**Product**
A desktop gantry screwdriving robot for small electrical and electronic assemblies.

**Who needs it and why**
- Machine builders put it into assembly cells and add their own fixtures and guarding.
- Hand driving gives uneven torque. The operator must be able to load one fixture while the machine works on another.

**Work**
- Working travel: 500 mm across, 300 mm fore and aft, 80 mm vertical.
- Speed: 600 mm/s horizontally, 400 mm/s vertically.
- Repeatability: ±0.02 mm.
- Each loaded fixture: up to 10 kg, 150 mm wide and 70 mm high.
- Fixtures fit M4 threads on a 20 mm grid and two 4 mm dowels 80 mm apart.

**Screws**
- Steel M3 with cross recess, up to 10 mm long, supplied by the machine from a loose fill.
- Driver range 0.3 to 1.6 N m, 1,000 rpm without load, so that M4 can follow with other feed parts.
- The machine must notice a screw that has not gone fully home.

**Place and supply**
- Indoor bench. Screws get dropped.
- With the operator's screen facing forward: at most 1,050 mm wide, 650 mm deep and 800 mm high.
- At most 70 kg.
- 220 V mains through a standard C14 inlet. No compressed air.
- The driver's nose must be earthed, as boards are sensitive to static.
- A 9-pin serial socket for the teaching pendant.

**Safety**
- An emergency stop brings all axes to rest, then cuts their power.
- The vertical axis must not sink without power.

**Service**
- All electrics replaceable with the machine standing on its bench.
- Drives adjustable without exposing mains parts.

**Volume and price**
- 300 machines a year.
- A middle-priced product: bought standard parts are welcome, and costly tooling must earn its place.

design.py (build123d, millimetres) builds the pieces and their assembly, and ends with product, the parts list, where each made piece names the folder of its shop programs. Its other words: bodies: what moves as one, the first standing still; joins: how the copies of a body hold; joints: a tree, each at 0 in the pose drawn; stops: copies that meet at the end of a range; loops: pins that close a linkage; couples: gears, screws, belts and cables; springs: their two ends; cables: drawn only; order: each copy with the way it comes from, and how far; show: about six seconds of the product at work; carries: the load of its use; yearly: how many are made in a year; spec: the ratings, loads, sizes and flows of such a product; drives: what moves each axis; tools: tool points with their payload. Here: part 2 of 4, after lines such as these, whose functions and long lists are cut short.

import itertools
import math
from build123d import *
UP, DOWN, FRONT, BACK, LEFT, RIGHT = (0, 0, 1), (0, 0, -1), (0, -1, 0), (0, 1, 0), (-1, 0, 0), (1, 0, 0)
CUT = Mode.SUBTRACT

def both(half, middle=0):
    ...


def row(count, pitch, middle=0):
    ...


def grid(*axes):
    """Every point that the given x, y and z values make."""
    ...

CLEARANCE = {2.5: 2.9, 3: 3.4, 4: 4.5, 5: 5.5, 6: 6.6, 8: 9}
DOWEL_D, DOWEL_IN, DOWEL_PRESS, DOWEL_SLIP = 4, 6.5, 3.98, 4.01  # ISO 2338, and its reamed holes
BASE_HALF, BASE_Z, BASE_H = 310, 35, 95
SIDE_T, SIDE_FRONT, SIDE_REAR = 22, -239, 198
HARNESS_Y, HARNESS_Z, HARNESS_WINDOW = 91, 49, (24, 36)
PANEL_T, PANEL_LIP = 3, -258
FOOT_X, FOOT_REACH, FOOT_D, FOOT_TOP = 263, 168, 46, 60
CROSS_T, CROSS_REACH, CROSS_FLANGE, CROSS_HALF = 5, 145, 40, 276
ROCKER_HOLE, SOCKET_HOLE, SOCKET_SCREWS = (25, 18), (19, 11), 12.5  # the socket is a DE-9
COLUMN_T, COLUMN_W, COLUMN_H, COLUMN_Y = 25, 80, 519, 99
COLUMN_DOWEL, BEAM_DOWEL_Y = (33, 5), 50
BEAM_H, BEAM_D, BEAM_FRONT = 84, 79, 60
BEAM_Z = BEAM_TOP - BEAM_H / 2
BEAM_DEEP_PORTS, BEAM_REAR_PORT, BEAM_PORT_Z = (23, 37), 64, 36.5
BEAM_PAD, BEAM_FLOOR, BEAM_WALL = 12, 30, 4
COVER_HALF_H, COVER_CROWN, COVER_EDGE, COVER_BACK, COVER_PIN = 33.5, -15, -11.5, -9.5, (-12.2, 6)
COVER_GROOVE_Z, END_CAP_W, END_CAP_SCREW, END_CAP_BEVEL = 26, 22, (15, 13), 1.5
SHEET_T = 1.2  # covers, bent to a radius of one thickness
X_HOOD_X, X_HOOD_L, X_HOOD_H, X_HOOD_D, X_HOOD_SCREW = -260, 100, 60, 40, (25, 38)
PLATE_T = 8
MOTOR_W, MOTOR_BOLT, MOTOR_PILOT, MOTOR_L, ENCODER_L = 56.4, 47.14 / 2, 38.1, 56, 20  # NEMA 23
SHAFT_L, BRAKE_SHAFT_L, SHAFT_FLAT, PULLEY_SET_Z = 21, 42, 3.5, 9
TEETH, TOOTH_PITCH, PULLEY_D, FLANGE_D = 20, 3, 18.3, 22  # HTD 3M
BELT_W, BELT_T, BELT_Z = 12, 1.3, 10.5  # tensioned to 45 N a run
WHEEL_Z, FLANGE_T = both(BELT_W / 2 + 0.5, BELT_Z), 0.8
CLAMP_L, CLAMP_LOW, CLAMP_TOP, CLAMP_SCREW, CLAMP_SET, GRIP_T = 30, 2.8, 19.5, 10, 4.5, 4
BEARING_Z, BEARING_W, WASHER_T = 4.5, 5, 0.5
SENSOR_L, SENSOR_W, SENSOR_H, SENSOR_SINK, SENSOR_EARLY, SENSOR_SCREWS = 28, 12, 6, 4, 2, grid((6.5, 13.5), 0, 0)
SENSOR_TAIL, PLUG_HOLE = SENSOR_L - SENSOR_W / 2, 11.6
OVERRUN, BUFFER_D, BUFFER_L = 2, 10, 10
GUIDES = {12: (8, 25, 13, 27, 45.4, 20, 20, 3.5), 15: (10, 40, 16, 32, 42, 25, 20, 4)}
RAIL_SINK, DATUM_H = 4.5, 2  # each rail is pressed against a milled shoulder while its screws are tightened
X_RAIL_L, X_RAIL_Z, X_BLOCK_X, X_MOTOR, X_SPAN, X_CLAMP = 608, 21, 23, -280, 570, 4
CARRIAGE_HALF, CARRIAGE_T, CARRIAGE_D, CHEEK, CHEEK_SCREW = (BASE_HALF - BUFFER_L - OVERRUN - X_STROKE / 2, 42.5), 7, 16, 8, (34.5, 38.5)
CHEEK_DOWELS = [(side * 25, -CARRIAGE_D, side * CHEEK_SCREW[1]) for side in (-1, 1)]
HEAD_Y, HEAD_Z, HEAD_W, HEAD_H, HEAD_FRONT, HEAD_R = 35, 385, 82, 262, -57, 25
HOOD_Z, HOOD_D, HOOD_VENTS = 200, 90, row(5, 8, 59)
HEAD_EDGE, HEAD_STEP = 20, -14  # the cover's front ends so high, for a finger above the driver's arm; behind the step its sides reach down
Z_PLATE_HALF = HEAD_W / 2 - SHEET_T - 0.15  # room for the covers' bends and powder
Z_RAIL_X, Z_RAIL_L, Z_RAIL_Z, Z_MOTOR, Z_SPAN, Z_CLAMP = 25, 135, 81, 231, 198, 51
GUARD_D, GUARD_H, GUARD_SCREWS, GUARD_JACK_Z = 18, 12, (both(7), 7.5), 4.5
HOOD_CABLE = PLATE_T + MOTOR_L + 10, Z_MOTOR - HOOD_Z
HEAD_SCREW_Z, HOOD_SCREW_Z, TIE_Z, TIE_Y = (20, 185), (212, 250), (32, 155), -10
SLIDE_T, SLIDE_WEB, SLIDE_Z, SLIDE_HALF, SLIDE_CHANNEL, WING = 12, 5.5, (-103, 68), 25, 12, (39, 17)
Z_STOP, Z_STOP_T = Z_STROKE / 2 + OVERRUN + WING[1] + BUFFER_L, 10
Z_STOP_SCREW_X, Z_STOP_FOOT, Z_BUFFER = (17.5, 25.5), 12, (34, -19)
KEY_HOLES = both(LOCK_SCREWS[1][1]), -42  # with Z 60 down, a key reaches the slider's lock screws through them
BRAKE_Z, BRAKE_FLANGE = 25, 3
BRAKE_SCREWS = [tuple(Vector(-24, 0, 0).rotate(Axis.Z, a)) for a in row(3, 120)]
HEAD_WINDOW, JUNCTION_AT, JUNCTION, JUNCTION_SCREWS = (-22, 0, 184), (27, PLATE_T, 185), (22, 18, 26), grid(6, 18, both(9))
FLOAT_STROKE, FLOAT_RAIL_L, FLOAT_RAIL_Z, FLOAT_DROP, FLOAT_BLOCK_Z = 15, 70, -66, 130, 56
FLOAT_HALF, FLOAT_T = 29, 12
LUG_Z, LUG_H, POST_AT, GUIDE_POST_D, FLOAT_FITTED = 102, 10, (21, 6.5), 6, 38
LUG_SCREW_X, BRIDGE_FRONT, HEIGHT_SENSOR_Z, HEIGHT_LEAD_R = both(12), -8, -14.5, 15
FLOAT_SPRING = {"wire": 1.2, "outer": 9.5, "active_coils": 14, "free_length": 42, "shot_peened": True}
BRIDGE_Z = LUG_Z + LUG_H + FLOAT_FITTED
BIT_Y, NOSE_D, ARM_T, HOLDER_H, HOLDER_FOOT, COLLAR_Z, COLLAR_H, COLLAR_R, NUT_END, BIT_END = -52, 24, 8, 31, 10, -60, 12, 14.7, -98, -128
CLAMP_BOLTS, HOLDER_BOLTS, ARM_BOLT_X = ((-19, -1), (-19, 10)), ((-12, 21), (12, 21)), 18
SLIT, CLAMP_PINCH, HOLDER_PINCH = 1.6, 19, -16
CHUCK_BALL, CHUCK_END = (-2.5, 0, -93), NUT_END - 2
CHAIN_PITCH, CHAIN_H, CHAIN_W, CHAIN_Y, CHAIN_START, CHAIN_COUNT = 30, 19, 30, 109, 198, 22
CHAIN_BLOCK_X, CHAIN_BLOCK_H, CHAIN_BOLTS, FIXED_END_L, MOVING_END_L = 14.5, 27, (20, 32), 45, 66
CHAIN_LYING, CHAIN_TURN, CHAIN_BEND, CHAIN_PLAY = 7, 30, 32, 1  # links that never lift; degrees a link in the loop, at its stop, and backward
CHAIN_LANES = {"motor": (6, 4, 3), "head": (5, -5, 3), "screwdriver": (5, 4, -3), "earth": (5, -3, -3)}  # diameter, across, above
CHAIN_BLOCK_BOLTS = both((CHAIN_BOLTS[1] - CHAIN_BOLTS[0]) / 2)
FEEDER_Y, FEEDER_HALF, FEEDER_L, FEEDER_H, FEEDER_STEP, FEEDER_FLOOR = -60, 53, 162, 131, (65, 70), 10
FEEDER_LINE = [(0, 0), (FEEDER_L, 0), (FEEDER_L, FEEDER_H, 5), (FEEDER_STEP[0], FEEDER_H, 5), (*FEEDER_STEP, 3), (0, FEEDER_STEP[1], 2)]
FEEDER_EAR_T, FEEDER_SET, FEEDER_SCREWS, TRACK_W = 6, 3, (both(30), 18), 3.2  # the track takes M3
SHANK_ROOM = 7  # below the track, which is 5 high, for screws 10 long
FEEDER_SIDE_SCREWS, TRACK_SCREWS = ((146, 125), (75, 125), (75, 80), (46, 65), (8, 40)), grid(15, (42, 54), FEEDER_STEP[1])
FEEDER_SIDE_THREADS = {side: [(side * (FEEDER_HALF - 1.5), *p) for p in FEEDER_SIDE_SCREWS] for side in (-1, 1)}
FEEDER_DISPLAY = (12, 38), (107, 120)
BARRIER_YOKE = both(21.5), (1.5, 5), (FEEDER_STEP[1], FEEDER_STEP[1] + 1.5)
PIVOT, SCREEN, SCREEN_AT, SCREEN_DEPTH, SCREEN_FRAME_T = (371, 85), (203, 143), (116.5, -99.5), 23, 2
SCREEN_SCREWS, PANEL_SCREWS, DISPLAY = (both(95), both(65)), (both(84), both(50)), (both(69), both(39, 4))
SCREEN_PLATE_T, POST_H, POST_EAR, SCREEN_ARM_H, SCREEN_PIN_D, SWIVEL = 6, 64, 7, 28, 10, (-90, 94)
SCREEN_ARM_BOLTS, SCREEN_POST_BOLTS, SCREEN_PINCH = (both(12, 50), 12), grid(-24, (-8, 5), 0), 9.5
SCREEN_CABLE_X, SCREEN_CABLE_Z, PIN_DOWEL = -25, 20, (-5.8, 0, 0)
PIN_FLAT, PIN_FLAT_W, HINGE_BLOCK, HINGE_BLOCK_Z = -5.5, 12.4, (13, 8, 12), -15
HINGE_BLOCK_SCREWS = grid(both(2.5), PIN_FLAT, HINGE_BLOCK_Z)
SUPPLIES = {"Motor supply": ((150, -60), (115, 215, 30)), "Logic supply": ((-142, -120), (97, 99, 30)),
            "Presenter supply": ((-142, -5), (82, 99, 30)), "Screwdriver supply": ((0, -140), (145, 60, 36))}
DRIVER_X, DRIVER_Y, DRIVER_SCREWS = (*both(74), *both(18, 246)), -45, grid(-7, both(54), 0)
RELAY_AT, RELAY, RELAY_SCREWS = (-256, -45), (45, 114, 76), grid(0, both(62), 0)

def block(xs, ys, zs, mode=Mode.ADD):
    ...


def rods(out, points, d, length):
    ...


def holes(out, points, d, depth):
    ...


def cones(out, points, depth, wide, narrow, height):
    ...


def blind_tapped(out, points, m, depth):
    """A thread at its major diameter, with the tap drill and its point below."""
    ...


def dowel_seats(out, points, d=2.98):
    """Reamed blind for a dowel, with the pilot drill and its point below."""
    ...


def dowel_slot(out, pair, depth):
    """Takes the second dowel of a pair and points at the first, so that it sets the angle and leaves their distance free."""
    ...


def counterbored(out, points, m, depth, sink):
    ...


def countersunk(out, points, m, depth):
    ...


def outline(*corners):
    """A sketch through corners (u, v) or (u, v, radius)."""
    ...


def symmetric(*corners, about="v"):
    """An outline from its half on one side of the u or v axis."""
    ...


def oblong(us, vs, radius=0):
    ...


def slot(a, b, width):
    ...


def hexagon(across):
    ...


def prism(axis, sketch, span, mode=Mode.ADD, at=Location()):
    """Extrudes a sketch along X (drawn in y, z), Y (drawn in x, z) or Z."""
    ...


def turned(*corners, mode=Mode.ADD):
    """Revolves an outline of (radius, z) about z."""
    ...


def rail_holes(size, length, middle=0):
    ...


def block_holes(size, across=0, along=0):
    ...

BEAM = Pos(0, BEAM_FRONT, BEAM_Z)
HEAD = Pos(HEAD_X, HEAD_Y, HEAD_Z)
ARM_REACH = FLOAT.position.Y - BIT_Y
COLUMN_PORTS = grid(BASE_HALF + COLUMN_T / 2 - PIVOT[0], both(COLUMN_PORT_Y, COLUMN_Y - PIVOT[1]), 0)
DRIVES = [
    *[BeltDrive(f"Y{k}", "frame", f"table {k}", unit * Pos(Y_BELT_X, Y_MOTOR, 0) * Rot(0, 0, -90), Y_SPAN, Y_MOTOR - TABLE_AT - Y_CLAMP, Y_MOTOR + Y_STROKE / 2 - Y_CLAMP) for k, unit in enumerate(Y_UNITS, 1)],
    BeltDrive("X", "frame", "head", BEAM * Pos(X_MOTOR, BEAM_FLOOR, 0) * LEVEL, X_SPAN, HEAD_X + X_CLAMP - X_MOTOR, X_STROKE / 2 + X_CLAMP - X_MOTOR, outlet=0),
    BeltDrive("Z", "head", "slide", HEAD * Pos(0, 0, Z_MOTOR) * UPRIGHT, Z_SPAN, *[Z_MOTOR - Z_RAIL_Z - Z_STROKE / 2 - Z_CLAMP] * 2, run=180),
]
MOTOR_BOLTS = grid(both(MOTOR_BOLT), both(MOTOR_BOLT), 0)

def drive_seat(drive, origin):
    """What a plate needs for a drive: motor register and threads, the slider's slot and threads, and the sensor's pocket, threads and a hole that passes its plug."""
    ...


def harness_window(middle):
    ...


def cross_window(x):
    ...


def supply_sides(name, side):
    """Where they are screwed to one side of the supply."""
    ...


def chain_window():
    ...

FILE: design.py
def make_beam():
    """Two milled rail seats with their shoulders and a belt trough in front, a duct for motor and cables behind."""
    length, web = both(BASE_HALF), BEAM_FLOOR + PLATE_T
    with BuildPart() as part:
        prism("X", symmetric((BEAM_D, BEAM_H / 2, 1), (0, BEAM_H / 2, 1.5), (0, 35.5, 0.5), (BEAM_PAD - DATUM_H, 35.5, 0.5), (BEAM_PAD - DATUM_H, X_RAIL_Z + 6), (BEAM_PAD, X_RAIL_Z + 6),
                             (BEAM_PAD, 14.5, 0.4), (BEAM_FLOOR, 14.5, 1), about="u"), length)
        prism("X", oblong((web, BEAM_D - BEAM_WALL), both(32), 2), length, CUT)
        for side in (-1, 1):
            prism("X", oblong((BEAM_PAD + 7, BEAM_FLOOR), (side * 18, side * 32), 1), length, CUT)
            blind_tapped((side, 0, 0), grid(side * BASE_HALF, (*BEAM_DEEP_PORTS, BEAM_REAR_PORT), both(BEAM_PORT_Z)), 4, 11)
            dowel_seats((side, 0, 0), grid(side * BASE_HALF, BEAM_DOWEL_Y, both(BEAM_PORT_Z)), DOWEL_PRESS)
        holes(FRONT, grid(rail_holes(12, X_RAIL_L), BEAM_PAD, both(X_RAIL_Z)), 3, 7)
        drive_seat(DRIVES[2], BEAM)
        prism("Y", oblong((-BASE_HALF - 10, X_HOOD_X + X_HOOD_L / 2 - 4), both(28.7), 7), (BEAM_D - BEAM_WALL, BEAM_D), CUT)
        blind_tapped(BACK, grid(both(X_HOOD_SCREW[0], X_HOOD_X), BEAM_D, both(X_HOOD_SCREW[1])), 3, 6)
        prism("Z", chain_window(), (31, BEAM_H / 2), CUT)
        holes(UP, [(CHAIN_START + x, CHAIN_Y - BEAM_FRONT, BEAM_H / 2) for x in CHAIN_BOLTS], 3, 10)
    return part.part


def crowned(back, proud=0):
    """The section of the beam's cover and of its end caps."""
    with BuildSketch() as sketch:
        with BuildLine():
            low, high = grid(COVER_EDGE - proud, both(COVER_HALF_H))
            ThreePointArc(low, (COVER_CROWN - proud, 0), high)
            Polyline(high, (back, COVER_HALF_H), (back, -COVER_HALF_H), low)
        make_face()
    return sketch.sketch


def make_beam_cover():
    with BuildPart() as part:
        prism("X", crowned(COVER_BACK), both(BASE_HALF))
        holes(RIGHT, grid(BASE_HALF, COVER_CROWN + 1.8, both(COVER_GROOVE_Z)), 1.4, 2 * BASE_HALF)
        for side in (-1, 1):
            dowel_seats((side, 0, 0), grid(side * BASE_HALF, COVER_PIN[0], both(COVER_PIN[1])))
    return part.part


def make_beam_end_cap():
    back = COLUMN_Y - COLUMN_W / 2 - BEAM_FRONT
    with BuildPart() as part:
        prism("X", crowned(back, 0.5), (0, END_CAP_W))
        chamfer(part.faces().sort_by(Axis.X)[-1].edges().filter_by(GeomType.CIRCLE), END_CAP_BEVEL)
        counterbored(FRONT, grid(END_CAP_SCREW[0], back - 15, both(END_CAP_SCREW[1])), 4, 15, 6)
        holes(LEFT, grid(0, COVER_PIN[0], both(COVER_PIN[1])), 3.2, 5)
    return part.part


def make_x_motor_cover():
    """A hat with two end flaps over the X motor"""
    t, half, end = SHEET_T, X_HOOD_H / 2, X_HOOD_L / 2
    with BuildPart() as part:
        prism("X", symmetric((X_HOOD_D, half, 2 * t), (t, half, t), (t, BEAM_H / 2), (0, BEAM_H / 2), (0, half - t, 2 * t), (X_HOOD_D - t, half - t, t), about="u"), both(end - 3 * t))
        prism("Z", symmetric((end, X_HOOD_D, 2 * t), (end, 0.5), (end - t, 0.5), (end - t, X_HOOD_D - t, t)), both(half - 3 * t))
        holes(FRONT, grid(both(X_HOOD_SCREW[0]), 0, both(X_HOOD_SCREW[1])), CLEARANCE[3], t)
    return part.part


CARRIAGE_SCREWS = [(x, -CARRIAGE_T, z) for middle in grid(both(X_RAIL_Z), both(X_BLOCK_X)) for z, x in grid(*block_holes(12, *middle))]


def make_x_carriage():
    """Passes behind the beam's cover; its cheeks carry the head, and the ends of its spine meet the buffers."""
    w, h = CARRIAGE_HALF
    spine = BEAM_FLOOR - CLAMP_TOP - BEAM_PAD + GUIDES[12][2]
    with BuildPart() as part:
        prism("X", symmetric((0, h), (-CARRIAGE_D, h), (-CARRIAGE_D, h - CHEEK), (-CARRIAGE_T, h - CHEEK), about="u"), both(w))
        block(both(w), (0, spine), both(6))
        counterbored(FRONT, CARRIAGE_SCREWS, 3, CARRIAGE_T, 4)
        counterbored(FRONT, grid(both(CLAMP_SCREW, X_CLAMP), -CARRIAGE_T, 0), 3, CARRIAGE_T + spine, 6)
        blind_tapped(FRONT, grid(both(CHEEK_SCREW[0]), -CARRIAGE_D, both(CHEEK_SCREW[1])), 4, 10)
        dowel_seats(FRONT, CHEEK_DOWELS, DOWEL_PRESS)
    return part.part


# ---------------------------------------------------------------- head

Z_PLATE_SCREWS = grid(both(CHEEK_SCREW[0]), 0, both(CHEEK_SCREW[1], BEAM_Z - HEAD_Z))
Z_PLATE_DOWELS = [(x, 0, z + BEAM_Z - HEAD_Z) for x, _, z in CHEEK_DOWELS]
SLIDE_SCREWS = [(x, -SLIDE_T, z) for middle in both(Z_RAIL_X) for x, z in grid(*block_holes(12, middle))]
FLOAT_SCREWS = [(x, -FLOAT_T, z) for x, z in grid(*block_holes(12, 0, FLOAT_BLOCK_Z))]


def make_z_plate():
    """Carries the Z drive, its brake, its rails against two ribs, and both covers"""
    with BuildPart() as part:
        block(both(Z_PLATE_HALF), (0, PLATE_T), (0, HEAD_H - 3))
        for side in (-1, 1):
            block((side * (Z_RAIL_X - 6), side * (Z_RAIL_X - 11)), (-DATUM_H, 0), both(Z_RAIL_L / 2, Z_RAIL_Z))
        drive_seat(DRIVES[3], HEAD)
        counterbored(FRONT, Z_PLATE_SCREWS, 4, PLATE_T, 4.2)
        holes(FRONT, Z_PLATE_DOWELS[:1], DOWEL_SLIP, PLATE_T)
        dowel_slot(FRONT, Z_PLATE_DOWELS, PLATE_T)
        holes(FRONT, grid(both(Z_RAIL_X), 0, rail_holes(12, Z_RAIL_L, Z_RAIL_Z)), 3, PLATE_T)
        holes(FRONT, grid(Z_STOP_SCREW_X, 0, both(Z_STOP + Z_STOP_T / 2, Z_RAIL_Z)), 3, PLATE_T)
        holes(FRONT, grid(GUARD_SCREWS[0], 0, GUARD_SCREWS[1]), 3, PLATE_T)
        holes(FRONT, [(JUNCTION_AT[0] + x, 0, JUNCTION_AT[2] + z) for x, _, z in JUNCTION_SCREWS], 3, PLATE_T)
        holes(FRONT, [HEAD_WINDOW], 13, PLATE_T)
        with Locations(HEAD.inverse() * DRIVES[3].at):
            holes(UP, BRAKE_SCREWS, 3, PLATE_T)
        for side in (-1, 1):
            blind_tapped((side, 0, 0), grid(side * Z_PLATE_HALF, PLATE_T / 2, HEAD_SCREW_Z + HOOD_SCREW_Z), 3, 6)
    return part.part


def make_z_stop():
    """The slide's rib passes over its foot; its post holds a buffer in the way of the slide's wing"""
    with BuildPart() as part:
        block((SLIDE_CHANNEL + 1, WING[0]), (-Z_STOP_FOOT, 0), both(Z_STOP_T / 2))
        block(both(BUFFER_D / 2, Z_BUFFER[0]), (Z_BUFFER[1] - 6, 0), both(Z_STOP_T / 2))
        counterbored(FRONT, grid(Z_STOP_SCREW_X, -Z_STOP_FOOT, 0), 3, Z_STOP_FOOT, 3.2)
        holes(UP, [(*Z_BUFFER, Z_STOP_T / 2)], 3, Z_STOP_T)
    return part.part


def make_belt_guard():
    """Closes the gap behind the slide, so that no finger gets to the idler from below, and takes the head of the Z belt's jack screw"""
    with BuildPart() as part:
        block((-WING[0], 0), (-Z_STOP_FOOT, 0), (0, GUARD_H))
        block(both(SLIDE_CHANNEL - 0.6), (-GUARD_D, 0), (0, GUARD_H))
        counterbored(FRONT, grid(GUARD_SCREWS[0], -GUARD_D, GUARD_SCREWS[1]), 3, GUARD_D, 3.2)
        counterbored(DOWN, [(0, -BELT_Z, 0)], 4, GUARD_H, GUARD_JACK_Z)
    return part.part


def make_z_slide():
    """A channel over the belt, with two wings for the blocks and a tongue for the belt's clamp"""
    (low, high), (wing, reach), shoulder = SLIDE_Z, WING, Z_CLAMP - CLAMP_L / 2 - 4
    with BuildPart() as part:
        prism("Y", symmetric((SLIDE_HALF, low, 2), (SLIDE_HALF, -reach, 3.2), (wing, -reach), (wing, reach), (SLIDE_HALF, reach, 3.2), (SLIDE_HALF, shoulder, 2),
                             (SLIDE_CHANNEL - 4, shoulder, 3.2), (SLIDE_CHANNEL - 4, high, 2)), (-SLIDE_T, 0))
        block(both(SLIDE_CHANNEL), (SLIDE_WEB - SLIDE_T, 0), SLIDE_Z, CUT)
        block((6, 11), (-SLIDE_T - DATUM_H, -SLIDE_T), (low, KEY_HOLES[1] - 4))
        counterbored(FRONT, SLIDE_SCREWS, 3, SLIDE_T, 3)
        countersunk(FRONT, grid(0, -SLIDE_T, both(CLAMP_SCREW, Z_CLAMP)), 3, SLIDE_WEB)
        holes(FRONT, grid(0, -SLIDE_T, rail_holes(12, FLOAT_RAIL_L, FLOAT_RAIL_Z)), 3, SLIDE_WEB)
        holes(FRONT, grid(both(7), -SLIDE_T, BRIDGE_Z + LUG_H / 2 - FLOAT_DROP), 3, SLIDE_WEB)
        holes(FRONT, [(0, -SLIDE_T, HEIGHT_SENSOR_Z + x) for x, _, _ in SENSOR_SCREWS], 3, SLIDE_WEB)
        holes(FRONT, grid(KEY_HOLES[0], -SLIDE_T, KEY_HOLES[1]), CLEARANCE[3], SLIDE_WEB)
    return part.part


def make_float_spring():
    with BuildPart() as part:
        rods(UP, [(0, 0, 0)], FLOAT_SPRING["outer"], FLOAT_FITTED)
        holes(DOWN, [(0, 0, 0)], FLOAT_SPRING["outer"] - 2 * FLOAT_SPRING["wire"], FLOAT_FITTED)
    return part.part


def make_float_plate():
    """Its upper edge meets the bridge at the end of the float."""
    with BuildPart() as part:
        block(both(FLOAT_HALF), (-FLOAT_T, 0), (0, BRIDGE_Z - FLOAT_STROKE))
        counterbored(FRONT, FLOAT_SCREWS + grid(LUG_SCREW_X, -FLOAT_T, LUG_Z + LUG_H / 2), 3, FLOAT_T, FLOAT_T - 5)
        holes(FRONT, grid(KEY_HOLES[0], -FLOAT_T, KEY_HOLES[1] + FLOAT_DROP), CLEARANCE[3], FLOAT_T)
        blind_tapped(DOWN, grid(both(ARM_BOLT_X), -FLOAT_T / 2, 0), 4, 10)
    return part.part


def make_float_lug():
    """The springs' lower seat. The floor of its notch passes over the height sensor, and Z's count at that moment is the height of the screw's head"""
    with BuildPart() as part:
        block(both(26.5), (0, 12), (0, LUG_H))
        block(both(SENSOR_W / 2 + 1), (GUIDES[12][2] - SENSOR_H - 0.8, 12), (0, LUG_H), CUT)
        holes(FRONT, grid(LUG_SCREW_X, 0, LUG_H / 2), 3, 12)
        holes(DOWN, grid(both(POST_AT[0]), POST_AT[1], 0), CLEARANCE[3], LUG_H)
    return part.part


def make_spring_bridge():
    """The springs' upper seat; the posts' washers rest on it"""
    with BuildPart() as part:
        block(both(26.5), (BRIDGE_FRONT, GUIDES[12][2]), (0, LUG_H))
        block(both(2.5), (GUIDES[12][2] - 5, GUIDES[12][2]), (0, LUG_H), CUT)  # for the height sensor's lead
        counterbored(FRONT, grid(both(7), BRIDGE_FRONT, LUG_H / 2), 3, GUIDES[12][2] - BRIDGE_FRONT, 6)
        holes(DOWN, grid(both(POST_AT[0]), POST_AT[1], 0), GUIDE_POST_D + 0.5, LUG_H)
    return part.part


def make_guide_post():
    """Guides a float spring; the screw and washer on its top hold the preload"""
    length = FLOAT_FITTED + LUG_H
    with BuildPart() as part:
        rods(UP, [(0, 0, 0)], GUIDE_POST_D, length)
        blind_tapped(UP, [(0, 0, length)], 3, 7)
        blind_tapped(DOWN, [(0, 0, 0)], 3, 7)
    return part.part


def make_driver_arm():
    with BuildPart() as part:
        block(both(FLOAT_HALF), (-6, ARM_REACH + 2), (0, ARM_T))
        prism("Z", slot((0, -20), (0, 0), NOSE_D + 2), (0, ARM_T), CUT)
        counterbored(DOWN, grid(both(ARM_BOLT_X), ARM_REACH - FLOAT_T / 2, 0) + [(*p, 0) for p in CLAMP_BOLTS], 4, ARM_T, 4.2)
        counterbored(UP, [(*p, ARM_T) for p in HOLDER_BOLTS], 4, ARM_T, 4.2)
    return part.part


def make_driver_clamp():
    with BuildPart() as part:
        prism("Z", oblong(both(25), both(16), 1), (0, ARM_T))
        holes(DOWN, [(0, 0, 0)], NOSE_D, ARM_T)
        cones(UP, [(0, 0, ARM_T)], 0, NOSE_D + 1, NOSE_D, 0.5)
        holes(DOWN, [(*p, 0) for p in CLAMP_BOLTS], 4, ARM_T)
        blind_tapped(BACK, [(CLAMP_PINCH, 0, ARM_T / 2)], 3, 9)
        counterbored(BACK, [(CLAMP_PINCH, 16, ARM_T / 2)], 3, 16, 3.5)
        block((0, 25), both(SLIT / 2), (0, ARM_T), CUT)
    return part.part


def make_nose_holder():
    with BuildPart() as part:
        prism("X", outline((-16, 0), (25, 0), (25, HOLDER_H), (17, HOLDER_H), (17, HOLDER_FOOT), (-16, HOLDER_FOOT)), both(20))
        holes(DOWN, [(0, 0, 0)], NOSE_D, HOLDER_FOOT)
        blind_tapped(UP, [(*p, HOLDER_H) for p in HOLDER_BOLTS], 4, 10)
        blind_tapped(FRONT, [(HOLDER_PINCH, 0, HOLDER_FOOT / 2)], 3, 9)
        counterbored(FRONT, [(HOLDER_PINCH, -16, HOLDER_FOOT / 2)], 3, 16, 3.5)
        block((-20, 0), both(SLIT / 2), (0, HOLDER_FOOT), CUT)
    return part.part


def make_earth_collar():
    """Two screws hold it on the driver's nose; a nut on one clamps the earth lead's tag."""
    with BuildPart() as part:
        turned((12.1, 0), (COLLAR_R, 0), (COLLAR_R, COLLAR_H - 0.5), (COLLAR_R - 0.5, COLLAR_H), (12.1, COLLAR_H))
        for side in (-1, 1):
            holes((side, 0, 0), [(side * 15, 0, COLLAR_H / 2)], 2.5, 4)
    return part.part


def make_head_cover():
    """A strip that is rolled over at the top; its lower edge is folded in, and so blunt above the driver's arm."""
    t, front, lip, low = SHEET_T, HEAD_FRONT, HEAD_FRONT + 6, HEAD_EDGE
    with BuildPart() as part:
        prism("X", outline((lip, low), (front, low, 2 * t), (front, HEAD_H, HEAD_R), (-0.3, HEAD_H), (-0.3, HEAD_H - t), (front + t, HEAD_H - t, HEAD_R - t), (front + t, low + t, t), (lip, low + t)), both(HEAD_W / 2 - t))
    return part.part


def make_head_cheek():
    """A side of the head's cover. It laps half of the strip's edge; the corner is TIG welded and ground round. Behind the arm it reaches lower, beside the Z belt."""
    front, top = HEAD_FRONT + SHEET_T / 2, HEAD_H - SHEET_T / 2
    with BuildPart() as part:
        prism("X", outline((front, HEAD_EDGE, 2), (HEAD_STEP, HEAD_EDGE, 3), (HEAD_STEP, 0, 2), (PLATE_T, 0, 2), (PLATE_T, HOOD_Z - 0.5), (-0.3, HOOD_Z - 0.5), (-0.3, top), (front, top, HEAD_R - SHEET_T / 2)), both(SHEET_T / 2))
        holes(RIGHT, grid(SHEET_T / 2, PLATE_T / 2, HEAD_SCREW_Z), CLEARANCE[3], SHEET_T)
    return part.part


def make_z_motor_cover():
    t, half, high = SHEET_T, HEAD_W / 2, HEAD_H - HOOD_Z
    with BuildPart() as part:
        prism("Y", symmetric((half, high, 2 * t), (half, 0), (half - t, 0), (half - t, high - t, t)), (0, HOOD_D - 3 * t))
        prism("X", outline((0, high), (HOOD_D, high, 2 * t), (HOOD_D, 0), (HOOD_D - t, 0), (HOOD_D - t, high - t, t), (0, high - t)), both(half - 3 * t))
        for y in HOOD_VENTS:
            prism("X", slot((y, 14), (y, 49), 3.5), (-half, t - half), CUT)
        for y in HOOD_VENTS[:2]:
            prism("X", slot((y, 14), (y, 49), 3.5), (half - t, half), CUT)
        holes(RIGHT, [(half, *HOOD_CABLE)], 12.2, t)
        prism("X", slot((HOOD_CABLE[0], -10), HOOD_CABLE, 7), (half - t, half), CUT)  # it lifts off past the motor's cable
        for side in (-1, 1):
            holes((side, 0, 0), [(side * half, PLATE_T / 2, z - HOOD_Z) for z in HOOD_SCREW_Z], CLEARANCE[3], t)
        holes(UP, [(CHAIN_BLOCK_X + x, CHAIN_Y - HEAD_Y, high) for x in CHAIN_BLOCK_BOLTS], CLEARANCE[3], t)
    return part.part


def make_chain_block():
    with BuildPart() as part:
        block(both(12.5), both(7), (0, CHAIN_BLOCK_H))
        blind_tapped(UP, grid(CHAIN_BLOCK_BOLTS, 0, CHAIN_BLOCK_H), 3, 8)
        blind_tapped(DOWN, grid(CHAIN_BLOCK_BOLTS, 0, 0), 3, 8)
    return part.part


# ---------------------------------------------------------------- screen

SCREEN_BOX_BOLTS = [(x - SCREEN_AT[0], POST_EAR - POST_H + SCREEN_ARM_BOLTS[1] - SCREEN_AT[1], 4) for x in SCREEN_ARM_BOLTS[0]]


def make_screen_plate():
    """Closes the right column and carries the pivot."""
    left, (front, rear) = BASE_HALF - PIVOT[0], both(COLUMN_W / 2, COLUMN_Y - PIVOT[1])
    with BuildPart() as part:
        prism("Z", outline((left, front, 1.5), (-6, front, 3), (10, -10, 3), (10, 12, 3), (-30, rear, 3), (left, rear, 1.5)), (0, SCREEN_PLATE_T))
        countersunk(UP, [(x, y, SCREEN_PLATE_T) for x, y, _ in COLUMN_PORTS + SCREEN_POST_BOLTS + [(0, 0, 0)]], 4, SCREEN_PLATE_T)
        holes(DOWN, [PIN_DOWEL], 3.2, 4)
    return part.part


def make_screen_post():
    """Bears on the column; its ear steadies the pin's lower end and carries the arm."""
    left = BASE_HALF + COLUMN_T - PIVOT[0]
    with BuildPart() as part:
        prism("Y", outline((left, 0), (left, -POST_H), (9, -POST_H), (9, POST_EAR - POST_H), (-11, POST_EAR - POST_H, 3.2), (-11, 0)), (-15, 12))
        prism("Z", outline((-7, -15), (9, -15), (9, -8)), (-POST_H, POST_EAR - POST_H), CUT)
        holes(DOWN, [(0, 0, -POST_H)], SCREEN_PIN_D + 0.1, POST_EAR)
        blind_tapped(UP, SCREEN_POST_BOLTS, 4, 10)
    return part.part


def make_screen_pin():
    """A dowel in its head keeps it from turning with the arm."""
    r, shoulder = SCREEN_PIN_D / 2 - 0.02, POST_EAR + SCREEN_ARM_H - POST_H + 0.2
    with BuildPart() as part:
        turned((0, 0), (8.5, 0), (8.5, -12), (7, -12), (7, shoulder), (r, shoulder), (r, 0.5 - POST_H), (r - 0.5, -POST_H), (0, -POST_H))
        blind_tapped(UP, [(0, 0, 0)], 4, 8)
        dowel_seats(UP, [PIN_DOWEL])
        block(both(9), (-9, PIN_FLAT), both(PIN_FLAT_W / 2, HINGE_BLOCK_Z), CUT)
        blind_tapped(FRONT, HINGE_BLOCK_SCREWS, 2.5, 5)
    return part.part


def make_hinge_block():
    w, t, h = HINGE_BLOCK
    with BuildPart() as part:
        prism("Y", oblong(both(w / 2), both(h / 2, HINGE_BLOCK_Z), 1), (PIN_FLAT - t, PIN_FLAT))
        holes(BACK, HINGE_BLOCK_SCREWS, CLEARANCE[2.5], t)
    return part.part


def make_screen_arm():
    """A slit collar; its pinch screw sets the friction that keeps the screen where it is turned."""
    with BuildPart() as part:
        prism("Z", outline((-7.7, 8, 7), (-7.7, -8, 7), (14, -8), (14, 0), (70, 0), (70, 8)), (0, SCREEN_ARM_H))
        holes(DOWN, [(0, 0, 0)], SCREEN_PIN_D, SCREEN_ARM_H)
        holes(BACK, [(SCREEN_PINCH, 8, SCREEN_ARM_H / 2)], 4, 16)
        holes(BACK, [(SCREEN_PINCH, 8, SCREEN_ARM_H / 2)], CLEARANCE[4], 9.5)
        block((0, 14), (-1 - SLIT, -1), (0, SCREEN_ARM_H), CUT)
        holes(FRONT, grid(SCREEN_ARM_BOLTS[0], 0, SCREEN_ARM_BOLTS[1]), 4, 8)
    return part.part


def make_screen_box():
    w, h = SCREEN[0] / 2, SCREEN[1] / 2
    quarter = [(w - 12, h - 4, 5.5), (w - 12, h - 12, 2), (w - 4, h - 12, 5.5)]
    with BuildPart() as part:
        prism("Z", oblong(both(w), both(h), 5), (0, SCREEN_DEPTH))
        prism("Z", symmetric(*quarter, *[(x, -y, r) for x, y, r in reversed(quarter)]), (4, SCREEN_DEPTH), CUT)
        blind_tapped(UP, grid(*SCREEN_SCREWS, SCREEN_DEPTH), 3, 8)
        holes(UP, SCREEN_BOX_BOLTS, CLEARANCE[4], 4)
        holes(UP, [(SCREEN_CABLE_X, SCREEN_CABLE_Z, 4)], 12.2, 4)
    return part.part


def make_screen_frame():
    with BuildPart() as part:
        prism("Z", oblong(both(SCREEN[0] / 2), both(SCREEN[1] / 2), 5), (0, SCREEN_FRAME_T))
        prism("Z", oblong(both(79), both(53), 2), (0, SCREEN_FRAME_T), CUT)
        holes(DOWN, grid(*SCREEN_SCREWS, 0) + grid(*PANEL_SCREWS, 0), CLEARANCE[3], SCREEN_FRAME_T)
    return part.part


# ---------------------------------------------------------------- bought: motion parts


def round_plug(out, points, d, length):
    """A socket's neck, and the coupling ring and body of its plug."""
    rods(out, points, d - 2, length)
    rods(out, [Vector(p) + Vector(out) for p in points], d, length / 2)


def make_rail(size, length):
    high, half = GUIDES[size][0], size / 2
    with BuildPart() as part:
        prism("X", symmetric((half, 0), (half, high - 4), (half - 1.2, high - 2.8), (half, high - 1.6), (half, high)), both(length / 2))
        holes(UP, grid(rail_holes(size, length), 0, high), 3.5, high)
        holes(UP, grid(rail_holes(size, length), 0, high), 6, RAIL_SINK)
    return part.part


def guide_block_threads(size):
    return [(x, y, GUIDES[size][2]) for y, x in grid(*block_holes(size))]


def make_guide_block(size):
    rail, _, high, wide, length, _, _, thread = GUIDES[size]
    half = size / 2 + 0.02
    with BuildPart() as part:
        block(both(length / 2 - 6.5), both(wide / 2), (size / 4, high))
        prism("X", oblong(both(wide / 2 - 0.4), (size / 4, high - 0.4), 1), both(length / 2))
        prism("X", symmetric((half, 0), (half, rail - 4), (half - 1.2, rail - 2.8), (half, rail - 1.6), (half, rail + 0.3)), both(length / 2), CUT)
        holes(UP, guide_block_threads(size), 3, thread)
    return part.part


def make_stepper_motor():
    """With the keyed socket on its encoder, and the cable's plug in it."""
    half, notch = MOTOR_W / 2, MOTOR_BOLT - 4.6
    with BuildPart() as part:
        prism("Z", oblong(both(half), both(half), 4), (-5, 0))
        prism("Z", symmetric((notch, half), (notch, notch, 4), (half, notch), (half, -notch), (notch, -notch, 4), (notch, -half)), (-MOTOR_L, -5))
        prism("Z", oblong(both(21), both(21), 9), (-MOTOR_L - ENCODER_L, -MOTOR_L))
        block((20, 26), both(7), both(7, -MOTOR_L - 10))
        round_plug(RIGHT, [(26, 0, -MOTOR_L - 10)], 11, 10)
        rods(UP, [(0, 0, 0)], MOTOR_PILOT, 1.6)
        holes(UP, MOTOR_BOLTS, 5, 5)
        turned((0, 2), (4.02, 2), (4.02, -9.9), (15.2, -9.9), (15.2, -46.1), (4.02, -46.1), (4.02, -64), (13, -64), (13, -68), (0, -68), mode=CUT)
    return part.part


def make_stepper_rotor(shaft):
    """Shaft with its two flats, rotor and encoder disc."""
    with BuildPart() as part:
        turned((0, shaft), (3.5, shaft), (4, shaft - 0.5), (4, -10), (15, -10), (15, -46), (4, -46), (4, -65.5), (12, -65.5), (12, -66.5), (0, -66.5))
        block((SHAFT_FLAT, 5), both(4), (3, shaft), CUT)
        block(both(4), (SHAFT_FLAT, 5), (3, shaft), CUT)
    return part.part


def make_brake():
    """Flange, magnet and sprung armature; it grips the disc whenever its coil is dead."""
    with BuildPart() as part:
        turned((8, 0), (27.5, 0), (27.5, BRAKE_FLANGE), (21, BRAKE_FLANGE), (21, 22, 1), (8, 22), (8, 6.1), (18, 6.1), (18, BRAKE_FLANGE), (8, BRAKE_FLANGE))
        holes(DOWN, BRAKE_SCREWS, CLEARANCE[3], BRAKE_FLANGE)
    return part.part


def make_brake_disc():
    """Its hub slides on the shaft's two flats."""
    with BuildPart() as part:
        turned((4.02, -2), (7, -2), (7, 3.1), (17, 3.1), (17, 6), (7, 6), (7, 8), (4.02, 8))
        block((SHAFT_FLAT + 0.02, 5), both(3), (-2, 8))
        block(both(3), (SHAFT_FLAT + 0.02, 5), (-2, 8))
    return part.part


PULLEY_SET = {out: Vector(out) * (SHAFT_FLAT + 4) + (0, 0, PULLEY_SET_Z) for out in (RIGHT, BACK)}

def make_pulley():
    """Two set screws at a right angle lie sunk between its teeth, above the plate."""
    r, flange, (low, high) = PULLEY_D / 2, FLANGE_D / 2, WHEEL_Z
    with BuildPart() as part:
        turned((4.01, -5.5), (8, -5.5), (8, low - FLANGE_T), (flange, low - FLANGE_T), (flange, low), (r, low), (r, high), (flange, high), (flange, high + FLANGE_T), (4.01, high + FLANGE_T))
        with PolarLocations(r - 0.3, TEETH):
            holes(UP, [(0, 0, high)], 1.9, high - low)
        for out, p in PULLEY_SET.items():
            holes(out, [p + Vector(out) * 2], 4, 7)
    return part.part


def make_idler():
    """A toothed, flanged wheel; two 686 bearings are pressed in against its lip, with retaining compound."""
    r, flange, (low, high) = PULLEY_D / 2, FLANGE_D / 2, WHEEL_Z
    seat = 12.99 / 2  # 13 M7
    with BuildPart() as part:
        turned((5.5, low - FLANGE_T), (flange, low - FLANGE_T), (flange, low), (r, low), (r, high), (flange, high), (flange, high + FLANGE_T),
               (seat + 0.5, high + FLANGE_T), (seat, high + FLANGE_T - 0.5), (seat, BEARING_Z), (5.5, BEARING_Z))
        with PolarLocations(r - 0.3, TEETH):
            holes(UP, [(0, 0, high)], 1.9, high - low)
    return part.part


def make_belt(span):
    """An open length whose ends meet in the clamp, drawn as a loop without its teeth"""
    with BuildPart() as part:
        prism("Z", slot((0, 0), (span, 0), PULLEY_D + 2 * BELT_T), both(BELT_W / 2, BELT_Z))
        prism("Z", slot((0, 0), (span, 0), PULLEY_D), both(BELT_W / 2, BELT_Z), CUT)
    return part.part


def make_toothed_plate():
    face = PULLEY_D / 2
    with BuildPart() as part:
        block(both(CLAMP_L / 2), (face - GRIP_T, face), both(BELT_W / 2 - 0.2, BELT_Z))
        holes(UP, grid(row(10, TOOTH_PITCH), face - 0.3, CLAMP_TOP), 1.8, CLAMP_TOP)
        holes(FRONT, grid(both(CLAMP_SET), face - GRIP_T, BELT_Z), 4.1, 1)
    return part.part


def make_ring(bore, outside, width):
    with BuildPart() as part:
        rods(UP, [(0, 0, 0)], outside, width)
        holes(DOWN, [(0, 0, 0)], bore, width)
    return part.part


def make_dowel(d, length):
    with BuildPart() as part:
        rods(UP, [(0, 0, 0)], d, length)
        chamfer(part.edges().filter_by(GeomType.CIRCLE), d / 10)
    return part.part


def make_stud():
    """Self-clinching, drawn without its flush head"""
    with BuildPart() as part:
        turned((0, 0), (2, 0), (2, 11.5), (1.5, 12), (0, 12))
    return part.part


def make_flat_sensor():
    """It senses above its origin; the lead leaves its tail."""
    with BuildPart() as part:
        prism("Z", slot((0, 0), (SENSOR_TAIL, 0), SENSOR_W), (0, SENSOR_H))
        countersunk(UP, [(x, y, SENSOR_H) for x, y, _ in SENSOR_SCREWS], 3, SENSOR_H)
    return part.part


JUNCTION_PLUGS = grid(-JUNCTION[0] / 2, 12, row(3, 8.5))


def make_head_junction():
    """Keyed sockets for the height sensor, the brake and the Z sensor at its side, and for the chain's cable at its back."""
    w, d, h = JUNCTION
    with BuildPart() as part:
        prism("Y", oblong(both(w / 2), both(h / 2), 1), (0, d))
        round_plug(LEFT, JUNCTION_PLUGS, 7, 5)
        round_plug(BACK, [(-3, d, 0)], 11, 10)
        holes(BACK, JUNCTION_SCREWS, CLEARANCE[3], d)
    return part.part


def make_buffer():
    with BuildPart() as part:
        turned((0, -4), (1.5, -4), (1.5, 0), (BUFFER_D / 2, 0), (BUFFER_D / 2, BUFFER_L, 1), (0, BUFFER_L))
    return part.part


def chain_piece(length, pins, eyes):
    """Two side plates with cross bars; the end with pins lies inside the eyes of the piece before it. A corner on each eye stops it
    from bending backward, and the inner cross bars meet at the full bend."""
    r, half = CHAIN_H / 2, CHAIN_W / 2
    stop = r * math.tan(math.radians(CHAIN_BEND / 2))
    with BuildPart() as part:
        for side in (-1, 1):
            inner, middle, outer = (side * (half - 4.5), side * (half - 2.4)), (side * (half - 2.4), side * half), (side * (half - 2.2), side * half)
            block((7 * pins, length - 7 * eyes), (inner[0], outer[1]), both(r))
            if pins:
                block((0, 7), inner, both(r))
                holes((0, side, 0), [(0, middle[1], 0)], CHAIN_H + 0.6, 2.4)
                block((0, r + 0.5), middle, (0, r), CUT)
                rods((0, side, 0), [(0, inner[0], 0)], CHAIN_H, 2.1)
                rods((0, side, 0), [(0, inner[0], 0)], 5, 4)
            if eyes:
                block((length - 7, length), outer, both(r))
                holes((0, -side, 0), [(length, inner[0], 0)], CHAIN_H + 0.6, 2.3)
                rods((0, side, 0), [(length, outer[0], 0)], CHAIN_H, 2.2)
                block((length, length + r + 0.4), outer, (0.5, r / 2))
                holes((0, side, 0), [(length, outer[1], 0)], 5.2, 2.2)
            else:  # the moving end is two links and a bracket, locked together
                for x in (CHAIN_PITCH, 2 * CHAIN_PITCH - 4):
                    holes((0, side, 0), [(x, outer[1], 0)], CHAIN_H - 1, 0.5)
                    rods((0, -side, 0), [(x, outer[1], 0)], CHAIN_H - 2, 0.5)
                    holes((0, side, 0), [(x, outer[1], 0)], 5.2, 0.5)
        for side in (-1, 1):
            block((7 * pins, length - 7 * eyes), both(half - 4.5), (side * r, side * (r - 2)))
        block((stop * pins, length - stop * eyes), both(half - 4.8), (-r, 2 - r))
        if not (pins and eyes):
            foot = DOWN if pins else UP
            bolts = tuple(x if pins else length - x for x in CHAIN_BOLTS)
            countersunk(-Vector(foot), grid(bolts, 0, foot[2] * (r - 2)), 3, 2)
            holes(-Vector(foot), grid(bolts, 0, -foot[2] * r), 7.5, 2)
    return part.part


def make_chain_link():
    return chain_piece(CHAIN_PITCH, True, True)


def make_fixed_chain_end():
    return chain_piece(FIXED_END_L, False, True)


def make_moving_chain_end():
    return chain_piece(MOVING_END_L, True, False)


def make_strain_relief():
    """A split rubber insert that grips the four cables in an end of the chain"""
    with BuildPart() as part:
        block((0, 8), both(CHAIN_W / 2 - 4.5), both(CHAIN_H / 2 - 2))
        for d, across, above in CHAIN_LANES.values():
            holes(LEFT, [(0, across, -above)], d, 8)
    return part.part


# ---------------------------------------------------------------- bought: screwdriver and presenter


def make_screwdriver_body():
    with BuildPart() as part:
        with BuildSketch(Plane.XZ):
            with BuildLine():
                Polyline((8, 148), (0, 148), (0, 0), (16, 0), (16, 66))
                Spline((16, 66), (17.3, 92), (18.4, 116), (16.8, 132), (12.5, 141), (8, 148), tangents=((0, 1), (-0.5, 0.85)))
            make_face()
            with Locations(*grid(16.8, row(12, 4.6, 32))):
                Circle(1.4, mode=CUT)
        revolve(axis=Axis.Z)
        prism("Y", slot((0, 74), (0, 110), 14.4), (-20, -14), CUT)
        prism("X", oblong(both(4.2), (113.8, 130.2), 1), (15, 20), CUT)
        for z in row(4, 3.5, 123):  # vents
            block((-20, -15.5), both(5), both(0.7, z), CUT)
        for side in (-1, 1):  # the seam of the two shells
            prism("Y", outline(*[(side * r, z) for r, z in ((15, 0), (15, 66), (17.4, 116), (15.8, 132), (7.2, 148), (20, 148), (20, 0))]), both(0.2), CUT)
    return part.part


def make_screwdriver_switch():
    """The slide for forward and reverse."""
    with BuildPart() as part:
        prism("X", oblong(both(4), (114, 130), 1), (15, 19))
        for z in row(3, 3, 122):
            block((19, 20.5), both(3), both(0.8, z))
    return part.part


def make_screwdriver_lever():
    with BuildPart() as part:
        prism("Y", slot((0, 74), (0, 110), 14), (-19, -14))
        fillet(part.faces().sort_by(Axis.Y)[0].edges(), 2.5)
    return part.part


def make_screwdriver_nose():
    """Gear case, clutch and the ribbed torque nut."""
    r = NOSE_D / 2 - 0.02
    with BuildPart() as part:
        turned((0, 0), (r, 0), (r, NUT_END + 3), (r - 3, NUT_END), (5.05, NUT_END), (5.05, -70.1), (8.1, -70.1), (8.1, -49.9), (0, -49.9))
        for z in (*row(4, 6, NUT_END + 17), -23):
            turned((r - 0.5, z - 0.5), (r, z - 0.5), (r, z + 0.5), (r - 0.5, z + 0.5), mode=CUT)
        with PolarLocations(r + 0.7, 12, 15):
            holes(UP, [(0, 0, -25)], 2.6, 10)
    return part.part


def make_screwdriver_spindle():
    with BuildPart() as part:
        turned((0, -50), (8, -50), (8, -70), (5, -70), (5, -86), (3.45, -86), (3.45, CHUCK_END), (2.02, CHUCK_END), (2.02, -75), (0, -75))
        block((1, 2.5), both(2.5), (-84, -78))
        holes(LEFT, [(-4, 0, CHUCK_BALL[2])], 2.05, 4)
    return part.part


def make_chuck_sleeve():
    """Keeps the ball in the bit's groove; pushed up by 4 against its spring, which is left undrawn, it lets the bit go"""
    relief = CHUCK_BALL[2] - 2
    with BuildPart() as part:
        turned((3.5, relief + 5), (4.95, relief + 5), (4.95, CHUCK_END), (4.2, CHUCK_END), (4.2, relief - 0.7), (3.5, relief))
    return part.part


def make_chuck_ball():
    with BuildPart() as part:
        Sphere(1)
    return part.part


def make_bit():
    """A cross bit with a half-moon shank, 4 mm, and the groove for the chuck's ball."""
    groove = CHUCK_BALL[2]
    with BuildPart() as part:
        turned((0, -78), (2, -78), (2, groove + 0.95), (1.5, groove + 0.45), (1.5, groove - 0.45), (2, groove - 0.95),
               (2, BIT_END + 22), (1.5, BIT_END + 20), (1.5, BIT_END + 2.5), (0.3, BIT_END), (0, BIT_END))
        block((1, 2.5), both(2.5), (-84, -78), CUT)
        with PolarLocations(0, 4):
            block((0.3, 2), (0.3, 2), (BIT_END, BIT_END + 4), CUT)
    return part.part


def make_screwdriver_socket():
    with BuildPart() as part:
        turned((0, 148), (6.5, 148), (6.5, 151), (8, 151), (8, 157), (7, 160), (0, 160))
        with PolarLocations(8.2, 18, 10):
            holes(DOWN, [(0, 0, 151)], 1.2, 5)
    return part.part


def make_screwdriver_plug():
    with BuildPart() as part:
        turned((0, 160), (7, 160), (6.3, 174), (5, 175), (3.8, 192), (0, 192))
        for z in row(5, 3, 184):
            turned((3.2, z - 0.5), (6, z - 0.5), (6, z + 0.5), (3.2, z + 0.5), mode=CUT)
    return part.part


def make_presenter_case():
    half, (step_y, step_z), pickup = FEEDER_HALF - 1.5, FEEDER_STEP, BIT_Y - FEEDER_Y
    with BuildPart() as part:
        prism("X", outline(*FEEDER_LINE), both(half))
        block(both(40), (step_y + 18, FEEDER_L - 14), (75, FEEDER_H), CUT)  # hopper
        block((-7, 32), (step_y - 4, step_y + 20), (step_z, step_z + 11), CUT)
        block((10, 26), (step_y - 4, step_y + 4), (step_z, step_z + 18), CUT)
        holes(UP, [(0, pickup + 10, step_z)], 24, SHANK_ROOM)  # the screws' shanks hang in a ring round the escapement's hub, and in a channel
        rods(DOWN, [(0, pickup + 10, step_z)], 15, SHANK_ROOM)
        block(both(TRACK_W / 2 + 0.5), (pickup + 20, step_y + 16), (step_z - SHANK_ROOM, step_z), CUT)
        block(both(half), (0, 0.5), both(0.4, 36), CUT)
        prism("Y", oblong(both(12.5), (44, 67), 2), (-2, 0))
        block(both(4), (-2, 4), (56, 66), CUT)
        rods(FRONT, grid(both(8.5), -2, (48, 60)) + grid(both(13), 0, 27), 4.5, 1.2)
        holes(BACK, grid(FEEDER_SCREWS[0], FEEDER_L, FEEDER_SCREWS[1]), 4, 8)
        holes(UP, TRACK_SCREWS, 3, 6)
        for side, points in FEEDER_SIDE_THREADS.items():
            holes((side, 0, 0), points, 3, 6)
    return part.part


def make_presenter_side():
    with BuildPart() as part:
        prism("X", outline(*FEEDER_LINE), both(0.75))
        with Locations(*grid(0, row(3, 8, 104) + row(3, 8, 142), (40, 52, 76, 86, 96))):
            Box(2, 3.5, 6, mode=CUT)
        prism("X", slot((10, 58), (10, 63), 5), both(1), CUT)
        holes(RIGHT, [(1, *p) for p in FEEDER_SIDE_SCREWS], CLEARANCE[3], 2)
    return part.part


def make_presenter_lid():
    with BuildPart() as part:
        prism("Z", oblong(both(44), (FEEDER_STEP[0] + 14, FEEDER_L - 10), 3), (FEEDER_H, FEEDER_H + 1.5))
        block(both(39.7), (FEEDER_STEP[0] + 18.3, FEEDER_L - 14.3), (FEEDER_H - 2, FEEDER_H))
        rods(UP, [(0, FEEDER_STEP[0] + 26, FEEDER_H)], 7, 5)
    return part.part


def make_presenter_keypad():
    y = FEEDER_STEP[0]
    with BuildPart() as part:
        prism("Y", oblong((6, 44), (93, 122), 2), (y - 1.2, y))
        block(FEEDER_DISPLAY[0], (y - 1.2, y - 0.6), FEEDER_DISPLAY[1], CUT)
        rods(FRONT, grid((12, 23, 38), y, 100), 6.5, 2)
        rods(FRONT, [(30.5, y, 100)], 3, 2)
    return part.part


def make_presenter_track():
    """Rail, holding plate, brush and four-notch escapement."""
    (step_y, z), pickup = FEEDER_STEP, BIT_Y - FEEDER_Y
    with BuildPart() as part:
        block(both(17), (-5, 32), (z, z + 3))
        block(*BARRIER_YOKE, CUT)
        rods(UP, [(0, pickup + 10, z)], 23, 5)
        block(both(5), (30, step_y + 16), (z, z + 5))
        block(both(TRACK_W / 2), (pickup + 20.5, step_y + 16), (z, z + 5), CUT)
        block((4, 22), (36, step_y - 5), (z, z + 8))
        holes(DOWN, TRACK_SCREWS, CLEARANCE[3], 8)
        block((16, 22), (step_y - 8, step_y - 5), (z, z + 17))
        block((5, 25), (step_y - 8, step_y - 5), (z + 13, z + 19))
        rods(FRONT, grid((9, 20), step_y - 8, z + 16), 4, 1)
        with Locations((0, pickup + 10, z + 5)), PolarLocations(10, 4):
            holes(UP, [(0, 0, 0)], TRACK_W, 5)
    return part.part


def make_presenter_sensor():
    """The forked light barrier at the pick-up; its yoke lies under the track."""
    z = FEEDER_STEP[1]
    with BuildPart() as part:
        block(*BARRIER_YOKE)
        for x in BARRIER_YOKE[0]:
            prism("Z", oblong(both(4.5, x), (0, 10), 1), (z, z + 5))
    return part.part


def make_presenter_display():
    with BuildPart() as part:
        block(FEEDER_DISPLAY[0], (FEEDER_STEP[0] - 1, FEEDER_STEP[0] - 0.6), FEEDER_DISPLAY[1])
    return part.part


# ---------------------------------------------------------------- bought: electrics and hardware


def make_touch_panel():
    """Its socket looks sideways into a recess in its back, where the plug and the bend of the cable lie."""
    with BuildPart() as part:
        prism("Z", oblong(both(89), both(60.5), 3), (0, 5))
        chamfer(part.faces().sort_by(Axis.Z)[-1].edges(), 1)
        block(*DISPLAY, (3.6, 5), CUT)
        prism("Z", oblong(both(78.5), both(52.5), 2), (-15, 0))
        block((SCREEN_CABLE_X - 10, SCREEN_CABLE_X + 40), both(12, SCREEN_CABLE_Z), (-15, -2), CUT)
        block((SCREEN_CABLE_X + 22, SCREEN_CABLE_X + 40), both(8, SCREEN_CABLE_Z), both(4, -7))
        holes(DOWN, grid(*PANEL_SCREWS, 0), 3, 4.2)
    return part.part


def make_touch_glass():
    with BuildPart() as part:
        block(*DISPLAY, (3.6, 4.4))
    return part.part


def make_supply(name):
    w, l, h = SUPPLIES[name][1]
    with BuildPart() as part:
        block(both(w / 2), both(l / 2), (0, h))
        block(both(w / 2), (l / 2 - 14, l / 2), (16, h), CUT)  # terminal strip
        with Locations(*grid(row(6, 9.5), l / 2 - 7, 18)):
            Box(1, 12, 4)
        with Locations(*grid(row(int(w // 12), 9), -8, h)):
            Box(3, l / 2, 2, mode=CUT)
        for side in (-1, 1):
            holes((side, 0, 0), supply_sides(name, side), 3, 5)
    return part.part


def make_stepper_driver():
    with BuildPart() as part:
        block(both(13.5), both(58), (0, 3))
        block(both(13.5), both(50), (0, 69))
        with Locations(*grid(-13.5, 0, row(7, 8, 38))):
            Box(8, 100, 4, mode=CUT)
        for ys, zs in (((50, 58), (38, 56)), ((50, 58), (14, 28)), ((-58, -50), (38, 62))):  # motor, power and signal plugs
            block((0, 10), ys, zs)
        holes(DOWN, DRIVER_SCREWS, 3.5, 3)
    return part.part


def make_relay():
    w, l, h = RELAY
    with BuildPart() as part:
        prism("Z", oblong(both(8), both(l / 2 + 10), 3), (0, 3))
        prism("X", symmetric((l / 2, 0), (l / 2, h - 16), (l / 2 - 18, h - 16), (l / 2 - 18, h)), both(w / 2))
        holes(UP, grid(row(6, 7), both(l / 2 - 7), h - 16), 4, 3)  # terminal screws
        holes(DOWN, RELAY_SCREWS, 3.5, 3)
    return part.part


def make_push_button():
    with BuildPart() as part:
        turned((0, 4.5), (5.8, 4.5, 0.8), (5.8, 1.5), (6.3, 1.5), (6.3, 2.2), (8, 2.2), (9, 1), (9, 0), (8, 0), (8, -12), (6.5, -12), (6.5, -22), (0, -22))
    return part.part


def make_stop_switch():
    """Contact block, threaded neck and the yellow guard."""
    with BuildPart() as part:
        turned((0, 8), (14, 8), (15.5, 24), (17.5, 24), (19, 8), (19, 4), (14, 0), (8, 0), (8, -12), (7, -12), (7, -30), (0, -30))
        prism("X", oblong(both(12), (11, 40), 6), both(20), CUT)
    return part.part


def make_stop_mushroom():
    with BuildPart() as part:
        turned((0, 8), (6, 8), (6, 17), (12, 18), (12, 27, 3), (0, 28.5))
        with PolarLocations(12.6, 12):
            holes(UP, [(0, 0, 29)], 2.6, 12)
    return part.part


def make_rocker_switch():
    w, h = ROCKER_HOLE[0] / 2 - 0.1, ROCKER_HOLE[1] / 2 - 0.1
    with BuildPart() as part:
        prism("Z", oblong(both(14), both(10.5), 1), (0, 2))
        prism("Z", oblong(both(w), both(h), 2.2), (-22, 0))
        prism("Y", symmetric((w + 0.6, -PANEL_T - 0.05), (w, -12)), both(3))  # snap arms
        for side in (-1, 1):
            block((side * (w - 1), side * (w - 2.2)), both(4), (-14, -2), CUT)
            block((side * (w - 2.2), side * w), both(4), (-PANEL_T - 0.05, -2), CUT)
            for y in both(3.5):
                block((side * (w - 2.2), side * w), both(0.5, y), (-14, -2), CUT)
    return part.part


def make_rocker():
    with BuildPart() as part:
        prism("Y", outline((-10.5, 2), (10.5, 2), (10.5, 3), (0, 3.5), (-10, 6.5)), both(7.5))
    return part.part


def make_pendant_socket():
    """Its flange lies behind the panel."""
    with BuildPart() as part:
        prism("Z", oblong(both(15.4), both(6.3), 1.5), (-1, 0))
        prism("Z", symmetric((8.6, 4, 2), (7.2, -4, 2)), (0, 6))
        prism("Z", oblong(both(9.3), both(5.3), 2.2), (-10, 0))
        rods(DOWN, grid(both(SOCKET_SCREWS), 0, 0), 5, 4)
        holes(UP, grid(row(5, 2.77), 1.42, 6) + grid(row(4, 2.77), -1.42, 6), 1.1, 4)
        holes(UP, grid(both(SOCKET_SCREWS), 0, 0), 3, 4)
    return part.part


def make_jack_post():
    with BuildPart() as part:
        prism("Z", hexagon(5), (0, 4.5))
        rods(DOWN, [(0, 0, 0)], 3, 6)
        holes(UP, [(0, 0, 4.5)], 2.4, 3.5)
    return part.part


def make_mains_inlet():
    with BuildPart() as part:
        prism("Z", oblong(both(24), both(18), 4), (0, 3))
        prism("Z", oblong(both(14.2), both(16.2), 2), (-40, 0))
        prism("Z", symmetric((12.2, 4), (12.2, -8), (7.5, -12.5)), (-13, 3), CUT)  # IEC 60320 C14
        with Locations((-7, -2, -7), (7, -2, -7), (0, -6, -7)):
            Box(2, 4, 12)
        block(both(11), (7, 14), (3, 4))  # fuse drawer
        holes(DOWN, grid(both(20), 0, 0), 3.4, 3)
    return part.part


def make_fan():
    with BuildPart() as part:
        prism("Z", oblong(both(30), both(30), 4), (-15, 0))
        holes(UP, [(0, 0, 0)], 57, 15)
        holes(UP, grid(both(25), both(25), 0), 4.4, 15)
        rods(DOWN, [(0, 0, -1)], 25, 14)
        with PolarLocations(0, 4):
            block((10, 29), both(1.5), (-15, -13))
        with Locations((0, 0, -7)), PolarLocations(19, 7):
            Box(16, 12, 1, rotation=(40, 0, 0))
    return part.part


def make_gland():
    with BuildPart() as part:
        turned((3.3, -8), (6, -8), (6, 5.5), (8.4, 5.5), (8.4, 16), (6, 22), (3.3, 22))
        prism("Z", hexagon(15), (0, 3.5))
        holes(UP, [(0, 0, 22)], 6.6, 30)
    return part.part


def make_grommet(wall):
    with BuildPart() as part:
        turned((4.3, 1.5), (7.5, 1.5, 1), (7.5, 0), (6.1, 0), (6.1, -wall), (6.8, -wall), (6, -wall - 1.2), (4.3, -wall - 1.2))
    return part.part


def lining(axis, window, face, back):
    """Rubber round a window, with a flange on its face and a barb behind its back"""
    flange, barb, opening = (offset(window, amount) for amount in (2, 0.4, -0.8))
    outside, inside = face + math.copysign(1.5, face - back), back - math.copysign(0.8, face - back)
    with BuildPart() as part:
        prism(axis, window, (face, back))
        prism(axis, flange, (outside, face))
        prism(axis, barb, (back, inside))
        prism(axis, opening, (outside, inside), CUT)
    return part.part


def make_harness_grommet():
    return lining("X", harness_window(HARNESS_Y), -SIDE_T, 4.5)


def make_beam_grommet():
    return lining("Z", chain_window(), BEAM_H / 2, 32)


def make_edge_strip():
    return lining("Y", cross_window(0), 0, -CROSS_T)


def make_tie_mount():
    with BuildPart() as part:
        block(both(4), both(5), (0, 8))
        holes(RIGHT, [(4, 0, 4)], 5.6, 8)
    return part.part


def make_foot():
    with BuildPart() as part:
        turned((0, 7), (FOOT_D / 2, 7), (FOOT_D / 2, 16, 2), (8, 19), (4, 19), (4, FOOT_TOP), (0, FOOT_TOP))
        prism("Z", hexagon(13), (18, 24))
    return part.part


def make_foot_pad():
    with BuildPart() as part:
        turned((0, 0), (FOOT_D / 2 - 3, 0, 1), (FOOT_D / 2 - 1.5, 7), (0, 7))
    return part.part


def make_t_nut():
    with BuildPart() as part:
        prism("X", symmetric((2.9, 1), (2.9, 0), (5, 0), (5, -4)), both(7))
        holes(UP, [(0, 0, 1)], 5, 5)
    return part.part


def make_nut(m, across, high):
    with BuildPart() as part:
        prism("Z", hexagon(across), (0, high))
        holes(DOWN, [(0, 0, 0)], m, high)
    return part.part
